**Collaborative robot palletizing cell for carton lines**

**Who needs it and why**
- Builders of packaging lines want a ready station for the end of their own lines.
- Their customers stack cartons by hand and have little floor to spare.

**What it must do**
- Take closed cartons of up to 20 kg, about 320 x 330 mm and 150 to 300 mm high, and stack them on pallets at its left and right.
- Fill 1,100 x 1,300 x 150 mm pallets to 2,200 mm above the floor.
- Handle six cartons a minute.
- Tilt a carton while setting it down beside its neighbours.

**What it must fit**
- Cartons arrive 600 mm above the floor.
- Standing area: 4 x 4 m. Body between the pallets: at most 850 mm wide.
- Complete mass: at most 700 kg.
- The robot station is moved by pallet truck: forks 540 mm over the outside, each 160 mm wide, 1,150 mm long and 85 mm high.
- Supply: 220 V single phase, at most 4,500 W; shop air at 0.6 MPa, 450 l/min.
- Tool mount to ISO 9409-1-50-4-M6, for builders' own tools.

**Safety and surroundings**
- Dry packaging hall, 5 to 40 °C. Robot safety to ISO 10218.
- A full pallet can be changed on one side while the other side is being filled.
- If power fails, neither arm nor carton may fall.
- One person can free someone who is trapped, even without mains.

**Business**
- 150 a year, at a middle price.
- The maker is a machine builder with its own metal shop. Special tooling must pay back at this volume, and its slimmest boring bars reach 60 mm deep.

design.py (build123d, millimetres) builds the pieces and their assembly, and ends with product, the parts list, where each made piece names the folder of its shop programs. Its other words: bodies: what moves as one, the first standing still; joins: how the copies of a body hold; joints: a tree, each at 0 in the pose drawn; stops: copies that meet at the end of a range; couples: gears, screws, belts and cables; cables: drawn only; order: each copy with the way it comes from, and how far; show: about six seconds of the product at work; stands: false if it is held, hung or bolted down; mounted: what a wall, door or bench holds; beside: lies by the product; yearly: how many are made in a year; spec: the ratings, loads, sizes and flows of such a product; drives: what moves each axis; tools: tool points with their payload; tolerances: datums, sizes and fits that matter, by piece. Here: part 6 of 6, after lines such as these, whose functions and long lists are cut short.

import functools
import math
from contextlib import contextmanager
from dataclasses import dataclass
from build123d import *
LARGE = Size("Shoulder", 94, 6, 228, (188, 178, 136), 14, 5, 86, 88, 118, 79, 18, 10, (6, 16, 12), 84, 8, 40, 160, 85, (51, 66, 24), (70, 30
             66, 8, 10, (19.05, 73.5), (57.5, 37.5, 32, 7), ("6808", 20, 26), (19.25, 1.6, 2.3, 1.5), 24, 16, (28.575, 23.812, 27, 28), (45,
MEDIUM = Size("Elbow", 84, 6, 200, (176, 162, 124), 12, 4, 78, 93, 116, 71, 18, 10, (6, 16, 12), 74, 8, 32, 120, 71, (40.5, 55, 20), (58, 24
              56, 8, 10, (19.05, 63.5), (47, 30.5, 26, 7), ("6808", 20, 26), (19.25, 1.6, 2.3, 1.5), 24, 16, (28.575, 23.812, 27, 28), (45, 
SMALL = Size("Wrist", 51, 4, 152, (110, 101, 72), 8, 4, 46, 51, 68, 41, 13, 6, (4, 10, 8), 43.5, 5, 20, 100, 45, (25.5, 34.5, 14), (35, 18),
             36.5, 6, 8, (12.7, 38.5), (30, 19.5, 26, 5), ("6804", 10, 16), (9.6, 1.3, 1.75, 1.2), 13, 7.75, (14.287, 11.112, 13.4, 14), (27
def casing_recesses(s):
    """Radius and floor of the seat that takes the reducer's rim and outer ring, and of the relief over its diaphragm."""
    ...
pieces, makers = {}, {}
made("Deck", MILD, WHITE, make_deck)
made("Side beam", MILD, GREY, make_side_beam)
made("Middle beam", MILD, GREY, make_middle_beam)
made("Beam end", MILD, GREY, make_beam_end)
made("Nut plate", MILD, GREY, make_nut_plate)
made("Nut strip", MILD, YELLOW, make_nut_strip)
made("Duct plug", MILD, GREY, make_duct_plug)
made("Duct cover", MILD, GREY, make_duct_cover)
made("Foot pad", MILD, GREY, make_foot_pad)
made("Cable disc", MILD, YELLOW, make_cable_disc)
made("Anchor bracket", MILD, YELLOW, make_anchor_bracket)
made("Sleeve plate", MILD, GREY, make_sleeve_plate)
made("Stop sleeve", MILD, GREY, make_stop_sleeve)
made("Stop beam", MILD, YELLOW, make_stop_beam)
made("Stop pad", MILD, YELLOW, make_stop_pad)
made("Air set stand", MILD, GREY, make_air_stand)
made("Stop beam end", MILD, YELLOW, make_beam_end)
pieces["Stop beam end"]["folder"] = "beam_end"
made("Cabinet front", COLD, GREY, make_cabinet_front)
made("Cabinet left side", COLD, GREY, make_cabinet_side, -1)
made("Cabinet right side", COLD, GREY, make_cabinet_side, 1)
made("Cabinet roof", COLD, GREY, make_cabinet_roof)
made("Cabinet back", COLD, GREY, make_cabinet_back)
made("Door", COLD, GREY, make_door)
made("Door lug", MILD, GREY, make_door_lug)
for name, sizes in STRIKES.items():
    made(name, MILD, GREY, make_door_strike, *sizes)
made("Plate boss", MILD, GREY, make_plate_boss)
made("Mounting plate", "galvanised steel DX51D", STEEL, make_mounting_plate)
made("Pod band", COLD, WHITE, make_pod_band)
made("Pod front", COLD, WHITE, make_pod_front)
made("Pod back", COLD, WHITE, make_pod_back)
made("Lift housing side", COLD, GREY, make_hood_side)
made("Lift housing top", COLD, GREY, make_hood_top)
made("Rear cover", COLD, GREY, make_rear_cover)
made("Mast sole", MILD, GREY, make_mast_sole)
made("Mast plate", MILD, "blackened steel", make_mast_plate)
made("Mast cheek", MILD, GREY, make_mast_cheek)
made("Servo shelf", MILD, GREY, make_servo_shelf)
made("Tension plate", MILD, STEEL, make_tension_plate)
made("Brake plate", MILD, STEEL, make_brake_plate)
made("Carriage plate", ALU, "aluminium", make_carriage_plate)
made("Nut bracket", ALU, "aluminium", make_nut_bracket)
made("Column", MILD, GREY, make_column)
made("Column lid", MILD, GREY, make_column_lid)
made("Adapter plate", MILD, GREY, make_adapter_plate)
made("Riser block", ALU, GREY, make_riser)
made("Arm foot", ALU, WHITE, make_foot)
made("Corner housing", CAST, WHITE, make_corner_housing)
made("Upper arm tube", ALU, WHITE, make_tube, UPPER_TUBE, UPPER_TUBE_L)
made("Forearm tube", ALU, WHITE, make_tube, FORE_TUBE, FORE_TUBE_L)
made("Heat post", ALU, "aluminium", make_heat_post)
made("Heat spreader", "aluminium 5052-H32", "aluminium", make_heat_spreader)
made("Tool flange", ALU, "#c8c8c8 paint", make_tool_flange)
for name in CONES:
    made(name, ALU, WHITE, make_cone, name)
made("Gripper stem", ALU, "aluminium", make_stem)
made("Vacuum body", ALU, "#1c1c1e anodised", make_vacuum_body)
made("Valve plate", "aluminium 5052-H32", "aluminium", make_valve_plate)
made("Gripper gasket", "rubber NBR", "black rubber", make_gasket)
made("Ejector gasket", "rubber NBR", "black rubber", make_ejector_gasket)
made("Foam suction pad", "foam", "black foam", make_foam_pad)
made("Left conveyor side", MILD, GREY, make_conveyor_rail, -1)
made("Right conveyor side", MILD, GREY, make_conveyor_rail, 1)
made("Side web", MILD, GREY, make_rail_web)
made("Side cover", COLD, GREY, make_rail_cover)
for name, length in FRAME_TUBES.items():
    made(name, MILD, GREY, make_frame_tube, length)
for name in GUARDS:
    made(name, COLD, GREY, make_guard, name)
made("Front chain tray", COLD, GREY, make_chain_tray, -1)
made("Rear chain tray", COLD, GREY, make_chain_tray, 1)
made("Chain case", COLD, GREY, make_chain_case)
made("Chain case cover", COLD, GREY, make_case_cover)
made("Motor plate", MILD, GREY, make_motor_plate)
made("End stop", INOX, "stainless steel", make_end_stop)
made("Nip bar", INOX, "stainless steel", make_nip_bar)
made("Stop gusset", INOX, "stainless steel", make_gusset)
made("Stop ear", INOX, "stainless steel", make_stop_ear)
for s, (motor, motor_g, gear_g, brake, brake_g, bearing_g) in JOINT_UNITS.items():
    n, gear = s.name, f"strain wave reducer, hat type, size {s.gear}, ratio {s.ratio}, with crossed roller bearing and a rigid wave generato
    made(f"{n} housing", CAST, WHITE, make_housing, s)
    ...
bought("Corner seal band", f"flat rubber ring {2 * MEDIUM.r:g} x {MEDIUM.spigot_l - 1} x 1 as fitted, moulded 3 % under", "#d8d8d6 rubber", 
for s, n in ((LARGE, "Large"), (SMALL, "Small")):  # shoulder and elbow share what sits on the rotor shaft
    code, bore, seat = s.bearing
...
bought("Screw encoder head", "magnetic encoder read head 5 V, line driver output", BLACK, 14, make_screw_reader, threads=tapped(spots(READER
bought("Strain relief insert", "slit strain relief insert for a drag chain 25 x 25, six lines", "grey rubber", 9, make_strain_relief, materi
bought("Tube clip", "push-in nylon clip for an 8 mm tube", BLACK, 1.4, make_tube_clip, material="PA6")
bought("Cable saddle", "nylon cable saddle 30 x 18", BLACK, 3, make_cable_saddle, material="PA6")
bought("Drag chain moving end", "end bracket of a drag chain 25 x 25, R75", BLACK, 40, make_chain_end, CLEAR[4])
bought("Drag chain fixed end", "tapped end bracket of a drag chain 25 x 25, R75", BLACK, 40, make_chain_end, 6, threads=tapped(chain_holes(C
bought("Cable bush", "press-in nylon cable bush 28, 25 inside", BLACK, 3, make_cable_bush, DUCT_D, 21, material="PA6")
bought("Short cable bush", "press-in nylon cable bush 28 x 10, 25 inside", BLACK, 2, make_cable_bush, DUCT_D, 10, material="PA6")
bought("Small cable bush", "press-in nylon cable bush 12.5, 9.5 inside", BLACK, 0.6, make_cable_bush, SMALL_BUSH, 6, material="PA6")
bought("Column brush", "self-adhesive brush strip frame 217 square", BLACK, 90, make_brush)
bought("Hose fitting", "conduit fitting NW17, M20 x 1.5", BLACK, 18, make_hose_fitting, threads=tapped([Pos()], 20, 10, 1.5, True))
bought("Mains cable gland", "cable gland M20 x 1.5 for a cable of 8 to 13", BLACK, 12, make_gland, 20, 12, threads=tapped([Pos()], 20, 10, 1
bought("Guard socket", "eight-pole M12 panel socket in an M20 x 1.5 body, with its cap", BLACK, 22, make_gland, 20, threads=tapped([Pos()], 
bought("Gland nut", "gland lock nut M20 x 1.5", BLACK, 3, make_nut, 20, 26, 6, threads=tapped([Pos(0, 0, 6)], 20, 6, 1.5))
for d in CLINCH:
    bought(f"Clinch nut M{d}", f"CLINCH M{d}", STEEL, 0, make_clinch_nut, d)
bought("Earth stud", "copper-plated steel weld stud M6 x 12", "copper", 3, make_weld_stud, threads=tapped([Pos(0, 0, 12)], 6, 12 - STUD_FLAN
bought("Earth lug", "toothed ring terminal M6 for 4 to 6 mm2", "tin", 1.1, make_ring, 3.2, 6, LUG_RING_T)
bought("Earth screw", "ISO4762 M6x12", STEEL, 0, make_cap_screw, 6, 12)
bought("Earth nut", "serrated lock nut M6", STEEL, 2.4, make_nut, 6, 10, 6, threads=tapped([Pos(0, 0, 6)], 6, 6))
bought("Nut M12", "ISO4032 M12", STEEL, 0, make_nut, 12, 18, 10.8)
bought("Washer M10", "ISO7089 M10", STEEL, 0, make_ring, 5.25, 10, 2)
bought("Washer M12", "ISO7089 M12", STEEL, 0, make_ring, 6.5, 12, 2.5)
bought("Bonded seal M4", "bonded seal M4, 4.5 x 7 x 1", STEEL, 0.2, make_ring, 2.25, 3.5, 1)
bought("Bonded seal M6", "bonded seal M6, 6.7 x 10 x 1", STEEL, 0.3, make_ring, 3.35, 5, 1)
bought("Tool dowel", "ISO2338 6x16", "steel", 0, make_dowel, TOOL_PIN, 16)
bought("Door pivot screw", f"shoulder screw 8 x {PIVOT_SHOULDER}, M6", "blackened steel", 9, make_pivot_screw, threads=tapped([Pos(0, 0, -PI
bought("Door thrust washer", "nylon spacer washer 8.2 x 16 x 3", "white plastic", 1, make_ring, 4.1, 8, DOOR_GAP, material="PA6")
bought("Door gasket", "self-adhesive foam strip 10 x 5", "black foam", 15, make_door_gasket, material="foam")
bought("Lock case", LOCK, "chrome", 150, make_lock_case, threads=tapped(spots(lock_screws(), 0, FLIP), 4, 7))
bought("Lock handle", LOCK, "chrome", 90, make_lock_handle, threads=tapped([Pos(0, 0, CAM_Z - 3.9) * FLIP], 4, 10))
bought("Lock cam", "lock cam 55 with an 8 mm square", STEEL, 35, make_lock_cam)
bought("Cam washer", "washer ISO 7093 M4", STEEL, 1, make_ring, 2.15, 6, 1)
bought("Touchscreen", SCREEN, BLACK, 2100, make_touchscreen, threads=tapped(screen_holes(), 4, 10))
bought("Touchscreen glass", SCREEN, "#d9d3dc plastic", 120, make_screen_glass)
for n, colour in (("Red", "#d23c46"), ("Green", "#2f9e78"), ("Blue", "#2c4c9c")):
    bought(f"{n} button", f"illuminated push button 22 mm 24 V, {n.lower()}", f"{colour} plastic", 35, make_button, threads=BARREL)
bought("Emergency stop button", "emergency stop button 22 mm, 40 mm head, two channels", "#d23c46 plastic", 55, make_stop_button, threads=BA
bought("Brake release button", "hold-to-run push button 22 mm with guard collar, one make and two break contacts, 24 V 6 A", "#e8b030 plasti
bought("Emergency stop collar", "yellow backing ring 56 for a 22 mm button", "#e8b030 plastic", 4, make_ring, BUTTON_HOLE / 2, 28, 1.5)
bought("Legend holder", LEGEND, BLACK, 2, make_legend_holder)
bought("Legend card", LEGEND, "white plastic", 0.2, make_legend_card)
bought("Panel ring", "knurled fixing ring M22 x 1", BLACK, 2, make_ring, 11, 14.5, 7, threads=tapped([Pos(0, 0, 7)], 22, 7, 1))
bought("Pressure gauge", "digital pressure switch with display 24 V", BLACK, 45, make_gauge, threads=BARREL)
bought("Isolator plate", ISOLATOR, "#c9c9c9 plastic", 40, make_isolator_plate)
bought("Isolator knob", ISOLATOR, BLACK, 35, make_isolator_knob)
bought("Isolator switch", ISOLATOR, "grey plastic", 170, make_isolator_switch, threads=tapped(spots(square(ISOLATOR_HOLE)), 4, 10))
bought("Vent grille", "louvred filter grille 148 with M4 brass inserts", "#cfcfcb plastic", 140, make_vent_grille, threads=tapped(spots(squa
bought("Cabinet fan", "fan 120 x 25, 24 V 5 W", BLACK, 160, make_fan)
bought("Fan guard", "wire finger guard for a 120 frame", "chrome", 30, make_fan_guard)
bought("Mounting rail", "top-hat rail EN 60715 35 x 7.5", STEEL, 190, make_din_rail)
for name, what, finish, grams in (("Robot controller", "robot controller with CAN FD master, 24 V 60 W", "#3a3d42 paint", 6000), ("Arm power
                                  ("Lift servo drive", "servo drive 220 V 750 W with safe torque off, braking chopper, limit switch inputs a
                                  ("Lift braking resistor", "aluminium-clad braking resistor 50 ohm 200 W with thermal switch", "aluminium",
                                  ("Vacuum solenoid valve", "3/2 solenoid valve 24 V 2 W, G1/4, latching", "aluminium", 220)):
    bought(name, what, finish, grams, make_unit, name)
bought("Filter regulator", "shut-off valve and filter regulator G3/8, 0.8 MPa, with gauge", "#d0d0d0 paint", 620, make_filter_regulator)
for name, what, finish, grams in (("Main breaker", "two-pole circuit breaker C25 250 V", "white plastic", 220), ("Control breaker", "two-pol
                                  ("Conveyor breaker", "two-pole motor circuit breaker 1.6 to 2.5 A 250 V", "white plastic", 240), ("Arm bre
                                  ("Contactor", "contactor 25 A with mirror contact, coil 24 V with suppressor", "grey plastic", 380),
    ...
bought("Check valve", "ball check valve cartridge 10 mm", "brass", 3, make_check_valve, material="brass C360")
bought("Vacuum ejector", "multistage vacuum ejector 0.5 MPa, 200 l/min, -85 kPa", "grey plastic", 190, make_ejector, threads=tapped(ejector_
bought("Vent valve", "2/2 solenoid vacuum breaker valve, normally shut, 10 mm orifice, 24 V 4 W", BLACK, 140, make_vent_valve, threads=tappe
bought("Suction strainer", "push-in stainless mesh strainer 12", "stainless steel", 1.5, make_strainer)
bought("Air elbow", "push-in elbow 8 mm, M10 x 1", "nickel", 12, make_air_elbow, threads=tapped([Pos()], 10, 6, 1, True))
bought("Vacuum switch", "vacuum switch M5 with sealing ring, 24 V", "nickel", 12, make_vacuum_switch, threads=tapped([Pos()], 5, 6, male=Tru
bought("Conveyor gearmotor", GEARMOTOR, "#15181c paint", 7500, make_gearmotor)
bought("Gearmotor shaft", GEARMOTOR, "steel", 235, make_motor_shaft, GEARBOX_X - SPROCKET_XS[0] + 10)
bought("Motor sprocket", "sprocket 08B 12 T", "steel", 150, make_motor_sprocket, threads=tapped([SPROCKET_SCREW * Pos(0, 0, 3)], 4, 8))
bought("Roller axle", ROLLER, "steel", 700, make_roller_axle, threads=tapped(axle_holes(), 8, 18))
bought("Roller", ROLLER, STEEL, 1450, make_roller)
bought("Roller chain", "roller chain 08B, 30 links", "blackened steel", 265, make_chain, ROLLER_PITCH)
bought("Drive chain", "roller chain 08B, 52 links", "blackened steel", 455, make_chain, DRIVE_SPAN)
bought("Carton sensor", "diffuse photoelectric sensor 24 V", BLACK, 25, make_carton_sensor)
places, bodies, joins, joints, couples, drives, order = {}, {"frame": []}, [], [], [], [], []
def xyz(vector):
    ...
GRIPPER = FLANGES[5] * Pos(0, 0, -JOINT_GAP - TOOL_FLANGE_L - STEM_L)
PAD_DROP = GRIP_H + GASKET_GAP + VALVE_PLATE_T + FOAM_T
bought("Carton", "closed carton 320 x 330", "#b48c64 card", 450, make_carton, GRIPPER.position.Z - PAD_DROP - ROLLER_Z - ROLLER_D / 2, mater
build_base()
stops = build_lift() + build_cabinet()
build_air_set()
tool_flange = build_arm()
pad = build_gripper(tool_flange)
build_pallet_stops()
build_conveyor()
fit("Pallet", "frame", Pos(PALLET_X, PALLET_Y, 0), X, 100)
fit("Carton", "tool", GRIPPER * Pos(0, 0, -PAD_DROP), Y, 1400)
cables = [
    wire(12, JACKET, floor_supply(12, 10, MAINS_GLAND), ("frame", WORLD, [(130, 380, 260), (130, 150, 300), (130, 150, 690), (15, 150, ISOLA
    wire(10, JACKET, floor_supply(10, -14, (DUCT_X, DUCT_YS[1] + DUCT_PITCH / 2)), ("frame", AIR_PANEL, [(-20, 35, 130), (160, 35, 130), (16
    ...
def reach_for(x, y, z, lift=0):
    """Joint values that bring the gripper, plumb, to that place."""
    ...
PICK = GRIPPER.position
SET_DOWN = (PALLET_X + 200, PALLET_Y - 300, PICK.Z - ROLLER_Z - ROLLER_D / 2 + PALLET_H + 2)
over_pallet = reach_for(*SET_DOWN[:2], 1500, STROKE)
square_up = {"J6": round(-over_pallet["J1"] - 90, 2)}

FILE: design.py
show = [
    {"move": reach_for(PICK.X, PICK.Y, PICK.Z + 450, 300), "seconds": 1.8},
    {"move": {**over_pallet, **square_up, "J5": 12, "conveyor": 360}, "seconds": 1.6},
    {"move": {**reach_for(*SET_DOWN), "J5": 0}, "seconds": 3.2},
    {"move": {"conveyor": 480}, "seconds": 0.3},
    {"move": {**reach_for(*SET_DOWN[:2], 1400, 100), "conveyor": 720}, "seconds": 1},
]

@functools.cache
def shape(name):
    return makers[name]()


def copies(name):
    solid = shape(name)
    return [Compound.cast(solid.wrapped.Moved(place.wrapped)) for place in places[name]]


if __name__ == "__main__":
    assembly = Compound(children=[
        *copies("Deck"),  # Deck
        *copies("Middle beam"),  # Middle beam
        *copies("Lead conduit"),  # Lead conduit
        *copies("Side beam"),  # Side beam
        *copies("Nut plate"),  # Nut plate
        *copies("Sensor boss"),  # Sensor boss
        *copies("Beam end"),  # Beam end
        *copies("Foot boss"),  # Foot boss
        *copies("Duct plug"),  # Duct plug
        *copies("Base levelling foot"),  # Base levelling foot
        *copies("Thin nut M12"),  # Thin nut M12
        *copies("Small cable bush"),  # Small cable bush
        *copies("Duct cover"),  # Duct cover
        *copies("Button screw M4x10 with thread lock"),  # Button screw M4x10 with thread lock
        *copies("Cable disc"),  # Cable disc
        *copies("Cable bush"),  # Cable bush
        *copies("Mains cable gland"),  # Mains cable gland
        *copies("Earth lug"),  # Earth lug
        *copies("Earth screw"),  # Earth screw
        *copies("Pallet sensor"),  # Pallet sensor
        *copies("Anchor bracket"),  # Anchor bracket
        *copies("Washer M10"),  # Washer M10
        *copies("Cap screw M10x25 with thread lock"),  # Cap screw M10x25 with thread lock
        *copies("Mast sole"),  # Mast sole
        *copies("Mast cheek"),  # Mast cheek
        *copies("Servo shelf"),  # Servo shelf
        *copies("Mast plate"),  # Mast plate
        *copies("Mast shim"),  # Mast shim
        *copies("Cap screw M8x25 with thread lock"),  # Cap screw M8x25 with thread lock
        *copies("Rail pin"),  # Rail pin
        *copies("Lift rail"),  # Lift rail
        *copies("Cap screw M6x25 with thread lock"),  # Cap screw M6x25 with thread lock
        *copies("Lift carriage"),  # Lift carriage
        *copies("Lift buffer"),  # Lift buffer
        *copies("Carriage plate"),  # Carriage plate
        *copies("Switch flag with thread lock"),  # Switch flag with thread lock
        *copies("Cap screw M6x16 with thread lock"),  # Cap screw M6x16 with thread lock
        *copies("Nut bracket"),  # Nut bracket
        *copies("Fixed bearing block"),  # Fixed bearing block
        *copies("Fixed bearing inner ring"),  # Fixed bearing inner ring
        *copies("Cap screw M8x65 with thread lock"),  # Cap screw M8x65 with thread lock
        *copies("Ball screw"),  # Ball screw
        *copies("Ball nut"),  # Ball nut
        *copies("Button screw M6x25 with thread lock"),  # Button screw M6x25 with thread lock
        *copies("Screw lock nut"),  # Screw lock nut
        *copies("Floating bearing inner ring"),  # Floating bearing inner ring
        *copies("Floating bearing block"),  # Floating bearing block
        *copies("Screw brake"),  # Screw brake
        *copies("Screw brake disc"),  # Screw brake disc
        *copies("Brake plate"),  # Brake plate
        *copies("Sunk screw M4x12 with thread lock"),  # Sunk screw M4x12 with thread lock
        *copies("Sunk screw M6x16 with thread lock"),  # Sunk screw M6x16 with thread lock
        *copies("Lift servo"),  # Lift servo
        *copies("Lift servo shaft"),  # Lift servo shaft
        *copies("Tension plate"),  # Tension plate
        *copies("Cap screw M6x30 with nylon patch"),  # Cap screw M6x30 with nylon patch
        *copies("Tension bolt"),  # Tension bolt
        *copies("Screw encoder ring"),  # Screw encoder ring
        *copies("Screw encoder head"),  # Screw encoder head
        *copies("Button screw M4x14 with thread lock"),  # Button screw M4x14 with thread lock
        *copies("Screw pulley"),  # Screw pulley
        *copies("Set screw M4x5 with thread lock"),  # Set screw M4x5 with thread lock
        *copies("Servo pulley"),  # Servo pulley
        *copies("Shaft end washer"),  # Shaft end washer
        *copies("Pulley bolt with nylon patch"),  # Pulley bolt with nylon patch
        *copies("Lift belt"),  # Lift belt
        *copies("Lift limit switch"),  # Lift limit switch
        *copies("Short cable bush"),  # Short cable bush
        *copies("Cable saddle"),  # Cable saddle
        *copies("Button screw M4x10 with nylon patch"),  # Button screw M4x10 with nylon patch
        *copies("Drag chain fixed end"),  # Drag chain fixed end
        *copies("Strain relief insert"),  # Strain relief insert
        *copies("Cap screw M6x25 with nylon patch"),  # Cap screw M6x25 with nylon patch
        *copies("Washer M12"),  # Washer M12
        *copies("Cap screw M12x35 with thread lock"),  # Cap screw M12x35 with thread lock
        *copies("Column"),  # Column
        *copies("Column lid"),  # Column lid
        *copies("Riser dowel"),  # Riser dowel
        *copies("Drag chain moving end"),  # Drag chain moving end
        *copies("Cap screw M4x40 with nylon patch"),  # Cap screw M4x40 with nylon patch
        *copies("Cap screw M10x20 with thread lock"),  # Cap screw M10x20 with thread lock
        *copies("Cabinet left side"),  # Cabinet left side
        *copies("Plate boss"),  # Plate boss
        *copies("Cabinet back"),  # Cabinet back
        *copies("Earth stud"),  # Earth stud
        *copies("Earth nut"),  # Earth nut
        *copies("Cabinet right side"),  # Cabinet right side
        *copies("Door lug"),  # Door lug
        *copies("Door strike"),  # Door strike
        *copies("Door sill"),  # Door sill
        *copies("Cabinet front"),  # Cabinet front
        *copies("Cabinet roof"),  # Cabinet roof
        *copies("Pod band"),  # Pod band
        *copies("Pod front"),  # Pod front
        *copies("Pod back"),  # Pod back
        *copies("Tube clip"),  # Tube clip
        *copies("Lift housing top"),  # Lift housing top
        *copies("Lift housing side"),  # Lift housing side
        *copies("Clinch nut M4"),  # Clinch nut M4
        *copies("Column brush"),  # Column brush
        *copies("Legend holder"),  # Legend holder
        *copies("Legend card"),  # Legend card
        *copies("Red button"),  # Red button
        *copies("Panel ring"),  # Panel ring
        *copies("Green button"),  # Green button
        *copies("Blue button"),  # Blue button
        *copies("Emergency stop collar"),  # Emergency stop collar
        *copies("Emergency stop button"),  # Emergency stop button
        *copies("Pressure gauge"),  # Pressure gauge
        *copies("Brake release button"),  # Brake release button
        *copies("Touchscreen"),  # Touchscreen
        *copies("Touchscreen glass"),  # Touchscreen glass
        *copies("Isolator switch"),  # Isolator switch
        *copies("Isolator plate"),  # Isolator plate
        *copies("Isolator knob"),  # Isolator knob
        *copies("Cap screw M4x14 with nylon patch"),  # Cap screw M4x14 with nylon patch
        *copies("Vent grille"),  # Vent grille
        *copies("Cabinet fan"),  # Cabinet fan
        *copies("Fan guard"),  # Fan guard
        *copies("Cap screw M4x35 with nylon patch"),  # Cap screw M4x35 with nylon patch
        *copies("Guard socket"),  # Guard socket
        *copies("Gland nut"),  # Gland nut
        *copies("Mounting plate"),  # Mounting plate
        *copies("Mounting rail"),  # Mounting rail
        *copies("Button screw M4x8 with thread lock"),  # Button screw M4x8 with thread lock
        *copies("Main breaker"),  # Main breaker
        *copies("Control breaker"),  # Control breaker
        *copies("Contactor"),  # Contactor
        *copies("Safety relay"),  # Safety relay
        *copies("Control power supply"),  # Control power supply
        *copies("Conveyor breaker"),  # Conveyor breaker
        *copies("I/O module"),  # I/O module
        *copies("Terminal block"),  # Terminal block
        *copies("Arm breaker"),  # Arm breaker
        *copies("Guard relay"),  # Guard relay
        *copies("Hold breaker"),  # Hold breaker
        *copies("Arm contactor"),  # Arm contactor
        *copies("Lift brake relay"),  # Lift brake relay
        *copies("Zone monitor"),  # Zone monitor
        *copies("Backup battery"),  # Backup battery
        *copies("Release converter"),  # Release converter
        *copies("Robot controller"),  # Robot controller
        *copies("Arm power supply"),  # Arm power supply
        *copies("Lift servo drive"),  # Lift servo drive
        *copies("Braking resistor"),  # Braking resistor
        *copies("Lift braking resistor"),  # Lift braking resistor
        *copies("Cap screw M6x12 with thread lock"),  # Cap screw M6x12 with thread lock
        *copies("Door gasket"),  # Door gasket
        *copies("Door thrust washer"),  # Door thrust washer
        *copies("Door"),  # Door
        *copies("Lock case"),  # Lock case
        *copies("Lock handle"),  # Lock handle
        *copies("Door pivot screw"),  # Door pivot screw
        *copies("Lock cam"),  # Lock cam
        *copies("Cam washer"),  # Cam washer
        *copies("Cap screw M8x12 with thread lock"),  # Cap screw M8x12 with thread lock
        *copies("Rear cover"),  # Rear cover
        *copies("Air set stand"),  # Air set stand
        *copies("Filter regulator"),  # Filter regulator
        *copies("Vacuum solenoid valve"),  # Vacuum solenoid valve
        *copies("Adapter plate"),  # Adapter plate
        *copies("Riser block"),  # Riser block
        *copies("Cap screw M12x70 with thread lock"),  # Cap screw M12x70 with thread lock
        *copies("Hose fitting"),  # Hose fitting
        *copies("Foot dowel"),  # Foot dowel
        *copies("Arm foot"),  # Arm foot
        *copies("Cap screw M10x30 with thread lock"),  # Cap screw M10x30 with thread lock
        *copies("Shoulder housing"),  # Shoulder housing
        *copies("Shoulder motor casing"),  # Shoulder motor casing
        *copies("Shoulder stator"),  # Shoulder stator
        *copies("Large wave spring"),  # Large wave spring
        *copies("Shoulder rotor shaft"),  # Shoulder rotor shaft
        *copies("Shoulder rotor"),  # Shoulder rotor
        *copies("Bearing 6808 inner ring"),  # Bearing 6808 inner ring
        *copies("Bearing 6808 outer ring"),  # Bearing 6808 outer ring
        *copies("Shoulder end bell"),  # Shoulder end bell
        *copies("Cap screw M3x16 with thread lock"),  # Cap screw M3x16 with thread lock
        *copies("Large snap ring"),  # Large snap ring
        *copies("Shoulder brake disc"),  # Shoulder brake disc
        *copies("Shoulder brake"),  # Shoulder brake
        *copies("Cap screw M3x30 with thread lock"),  # Cap screw M3x30 with thread lock
        *copies("Large motor encoder ring"),  # Large motor encoder ring
        *copies("Large rotor seal"),  # Large rotor seal
        *copies("Shoulder wave generator"),  # Shoulder wave generator
        *copies("Shoulder flexspline"),  # Shoulder flexspline
        *copies("Shoulder circular spline"),  # Shoulder circular spline
        *copies("Shoulder output bearing outer ring"),  # Shoulder output bearing outer ring
        *copies("Shoulder output bearing inner ring"),  # Shoulder output bearing inner ring
        *copies("Shoulder rim O-ring"),  # Shoulder rim O-ring
        *copies("Cap screw M6x55 with thread lock"),  # Cap screw M6x55 with thread lock
        *copies("Shoulder shaft seal"),  # Shoulder shaft seal
        *copies("Shoulder reducer O-ring"),  # Shoulder reducer O-ring
        *copies("Shoulder output flange"),  # Shoulder output flange
        *copies("Large nose seal"),  # Large nose seal
        *copies("Shoulder output tube"),  # Shoulder output tube
        *copies("Cap screw M6x45 with thread lock"),  # Cap screw M6x45 with thread lock
        *copies("Large support ring"),  # Large support ring
        *copies("Large output encoder ring"),  # Large output encoder ring
        *copies("Standoff M3x35"),  # Standoff M3x35
        *copies("Large encoder reader board"),  # Large encoder reader board
        *copies("Standoff M3x12"),  # Standoff M3x12
        *copies("Heat post"),  # Heat post
        *copies("Heat spreader"),  # Heat spreader
        *copies("Cap screw M5x50 with thread lock"),  # Cap screw M5x50 with thread lock
        *copies("Gap pad"),  # Gap pad
        *copies("Large drive board"),  # Large drive board
        *copies("Cap screw M3x6 with thread lock"),  # Cap screw M3x6 with thread lock
        *copies("Shoulder seal band"),  # Shoulder seal band
        *copies("Shoulder cone"),  # Shoulder cone
        *copies("Upper arm tube"),  # Upper arm tube
        *copies("Elbow cone"),  # Elbow cone
        *copies("Link pin"),  # Link pin
        *copies("Elbow housing"),  # Elbow housing
        *copies("Elbow motor casing"),  # Elbow motor casing
        *copies("Elbow stator"),  # Elbow stator
        *copies("Elbow rotor shaft"),  # Elbow rotor shaft
        *copies("Elbow rotor"),  # Elbow rotor
        *copies("Elbow end bell"),  # Elbow end bell
        *copies("Elbow brake disc"),  # Elbow brake disc
        *copies("Elbow brake"),  # Elbow brake
        *copies("Elbow wave generator"),  # Elbow wave generator
        *copies("Elbow flexspline"),  # Elbow flexspline
        *copies("Elbow circular spline"),  # Elbow circular spline
        *copies("Elbow output bearing outer ring"),  # Elbow output bearing outer ring
        *copies("Elbow output bearing inner ring"),  # Elbow output bearing inner ring
        *copies("Elbow rim O-ring"),  # Elbow rim O-ring
        *copies("Cap screw M5x45 with thread lock"),  # Cap screw M5x45 with thread lock
        *copies("Elbow shaft seal"),  # Elbow shaft seal
        *copies("Elbow reducer O-ring"),  # Elbow reducer O-ring
        *copies("Elbow output flange"),  # Elbow output flange
        *copies("Elbow output tube"),  # Elbow output tube
        *copies("Cap screw M5x40 with thread lock"),  # Cap screw M5x40 with thread lock
        *copies("Elbow seal band"),  # Elbow seal band
        *copies("Corner housing"),  # Corner housing
        *copies("Wrist fuse holder"),  # Wrist fuse holder
        *copies("Cap screw M4x12 with thread lock"),  # Cap screw M4x12 with thread lock
        *copies("Forearm cone"),  # Forearm cone
        *copies("Forearm tube"),  # Forearm tube
        *copies("Wrist collar"),  # Wrist collar
        *copies("Corner seal band"),  # Corner seal band
        *copies("Wrist housing"),  # Wrist housing
        *copies("Wrist motor casing"),  # Wrist motor casing
        *copies("Wrist stator"),  # Wrist stator
        *copies("Small wave spring"),  # Small wave spring
        *copies("Wrist rotor shaft"),  # Wrist rotor shaft
        *copies("Wrist rotor"),  # Wrist rotor
        *copies("Bearing 6804 inner ring"),  # Bearing 6804 inner ring
        *copies("Bearing 6804 outer ring"),  # Bearing 6804 outer ring
        *copies("Wrist end bell"),  # Wrist end bell
        *copies("Small snap ring"),  # Small snap ring
        *copies("Wrist brake disc"),  # Wrist brake disc
        *copies("Wrist brake"),  # Wrist brake
        *copies("Cap screw M3x20 with thread lock"),  # Cap screw M3x20 with thread lock
        *copies("Small motor encoder ring"),  # Small motor encoder ring
        *copies("Small rotor seal"),  # Small rotor seal
        *copies("Wrist wave generator"),  # Wrist wave generator
        *copies("Wrist flexspline"),  # Wrist flexspline
        *copies("Wrist circular spline"),  # Wrist circular spline
        *copies("Wrist output bearing outer ring"),  # Wrist output bearing outer ring
        *copies("Wrist output bearing inner ring"),  # Wrist output bearing inner ring
        *copies("Wrist rim O-ring"),  # Wrist rim O-ring
        *copies("Cap screw M3x35 with thread lock"),  # Cap screw M3x35 with thread lock
        *copies("Wrist shaft seal"),  # Wrist shaft seal
        *copies("Wrist reducer O-ring"),  # Wrist reducer O-ring
        *copies("Wrist output flange"),  # Wrist output flange
        *copies("Small nose seal"),  # Small nose seal
        *copies("Wrist output tube"),  # Wrist output tube
        *copies("Cap screw M3x25 with thread lock"),  # Cap screw M3x25 with thread lock
        *copies("Small support ring"),  # Small support ring
        *copies("Small output encoder ring"),  # Small output encoder ring
        *copies("Standoff M3x25"),  # Standoff M3x25
        *copies("Small encoder reader board"),  # Small encoder reader board
        *copies("Standoff M3x8"),  # Standoff M3x8
        *copies("Small drive board"),  # Small drive board
        *copies("Sunk screw M4x10 with thread lock"),  # Sunk screw M4x10 with thread lock
        *copies("Wrist seal band"),  # Wrist seal band
        *copies("Tool flange"),  # Tool flange
        *copies("Shoulder cap gasket"),  # Shoulder cap gasket
        *copies("Shoulder cap"),  # Shoulder cap
        *copies("Cap screw M4x12 with nylon patch"),  # Cap screw M4x12 with nylon patch
        *copies("Elbow cap gasket"),  # Elbow cap gasket
        *copies("Elbow cap"),  # Elbow cap
        *copies("Wrist cap gasket"),  # Wrist cap gasket
        *copies("Wrist cap"),  # Wrist cap
        *copies("Cap screw M3x10 with nylon patch"),  # Cap screw M3x10 with nylon patch
        *copies("Upper arm hose clamp"),  # Upper arm hose clamp
        *copies("Upper arm hose holder"),  # Upper arm hose holder
        *copies("Forearm hose clamp"),  # Forearm hose clamp
        *copies("Forearm hose holder"),  # Forearm hose holder
        *copies("Tool dowel"),  # Tool dowel
        *copies("Gripper stem"),  # Gripper stem
        *copies("Cap screw M6x20 with thread lock"),  # Cap screw M6x20 with thread lock
        *copies("Vacuum body"),  # Vacuum body
        *copies("Ejector gasket"),  # Ejector gasket
        *copies("Vacuum ejector"),  # Vacuum ejector
        *copies("Suction strainer"),  # Suction strainer
        *copies("Button screw M4x16 with nylon patch"),  # Button screw M4x16 with nylon patch
        *copies("Vent valve"),  # Vent valve
        *copies("Air elbow"),  # Air elbow
        *copies("Vacuum switch"),  # Vacuum switch
        *copies("Gripper hose clip"),  # Gripper hose clip
        *copies("Bonded seal M4"),  # Bonded seal M4
        *copies("Bonded seal M6"),  # Bonded seal M6
        *copies("Gripper gasket"),  # Gripper gasket
        *copies("Valve plate"),  # Valve plate
        *copies("Check valve"),  # Check valve
        *copies("Foam suction pad"),  # Foam suction pad
        *copies("Sleeve plate"),  # Sleeve plate
        *copies("Stop sleeve"),  # Stop sleeve
        *copies("Stop beam"),  # Stop beam
        *copies("Nut strip"),  # Nut strip
        *copies("Stop beam end"),  # Stop beam end
        *copies("Stop pad"),  # Stop pad
        *copies("Cap screw M8x20 with thread lock"),  # Cap screw M8x20 with thread lock
        *copies("Spine tie"),  # Spine tie
        *copies("Cross tie"),  # Cross tie
        *copies("Conveyor leg"),  # Conveyor leg
        *copies("Side tie"),  # Side tie
        *copies("Short leg"),  # Short leg
        *copies("Left conveyor side"),  # Left conveyor side
        *copies("Clinch nut M6"),  # Clinch nut M6
        *copies("Side web"),  # Side web
        *copies("Foot pad"),  # Foot pad
        *copies("Right conveyor side"),  # Right conveyor side
        *copies("Rail tie"),  # Rail tie
        *copies("Motor plate"),  # Motor plate
        *copies("Chain case"),  # Chain case
        *copies("Front chain tray"),  # Front chain tray
        *copies("Rear chain tray"),  # Rear chain tray
        *copies("Conveyor foot"),  # Conveyor foot
        *copies("Nut M12"),  # Nut M12
        *copies("Conveyor gearmotor"),  # Conveyor gearmotor
        *copies("Gearmotor shaft"),  # Gearmotor shaft
        *copies("Motor sprocket"),  # Motor sprocket
        *copies("Roller"),  # Roller
        *copies("Roller axle"),  # Roller axle
        *copies("Cap screw M8x16 with thread lock"),  # Cap screw M8x16 with thread lock
        *copies("Drive chain"),  # Drive chain
        *copies("Roller chain"),  # Roller chain
        *copies("Chain case cover"),  # Chain case cover
        *copies("Cap screw M4x8 with thread lock"),  # Cap screw M4x8 with thread lock
        *copies("Side cover"),  # Side cover
        *copies("Short chain guard"),  # Short chain guard
        *copies("Front chain guard"),  # Front chain guard
        *copies("Rear chain guard"),  # Rear chain guard
        *copies("End stop"),  # End stop
        *copies("Nip bar"),  # Nip bar
        *copies("Stop gusset"),  # Stop gusset
        *copies("Stop ear"),  # Stop ear
        *copies("Button screw M6x12 with thread lock"),  # Button screw M6x12 with thread lock
        *copies("Carton sensor"),  # Carton sensor
        *copies("Button screw M4x20 with nylon patch"),  # Button screw M4x20 with nylon patch
        *copies("Pallet"),  # Pallet
        *copies("Carton"),  # Carton
    ])

tolerances = {}
for s in (LARGE, MEDIUM, SMALL):  # the reducer's seat is held true to the rotor's bearing
    seat, floor = casing_recesses(s)[0]
    tolerances[f"{s.name} motor casing"] = {"general": "ISO 2768-mK", "datums": [[s.gear_r - 0.5, 0, floor], [s.bearing[2], 0, s.web_z - 3]],
                                            "features": [{"at": [seat, 0, floor - 2], "size": "H8", "position": 0.05}]}

product = {
    "name": "Collaborative carton palletizing robot, 20 kg, with lifting column and conveyor",
    "yearly": 150,
    "pieces": pieces,
    "bodies": bodies,
    "joins": joins,
    "joints": joints,
    "stops": stops,
    "couples": couples,
    "drives": drives,
    "tools": [{"on": pad, "at": xyz((GRIPPER * Pos(0, 0, -PAD_DROP)).position), "payload_kg": 20}],
    "cables": cables,
    "tolerances": tolerances,
    "order": order,
    "show": show,
    "stands": False,
    "mounted": [f"Anchor bracket-{k}" for k in range(1, 5)] + [f"Conveyor foot-{k}" for k in range(1, 5)],
    "beside": ["Pallet-1"],
    "spec": {"grams": 600000, "volts": 220, "watts": 4500},
}
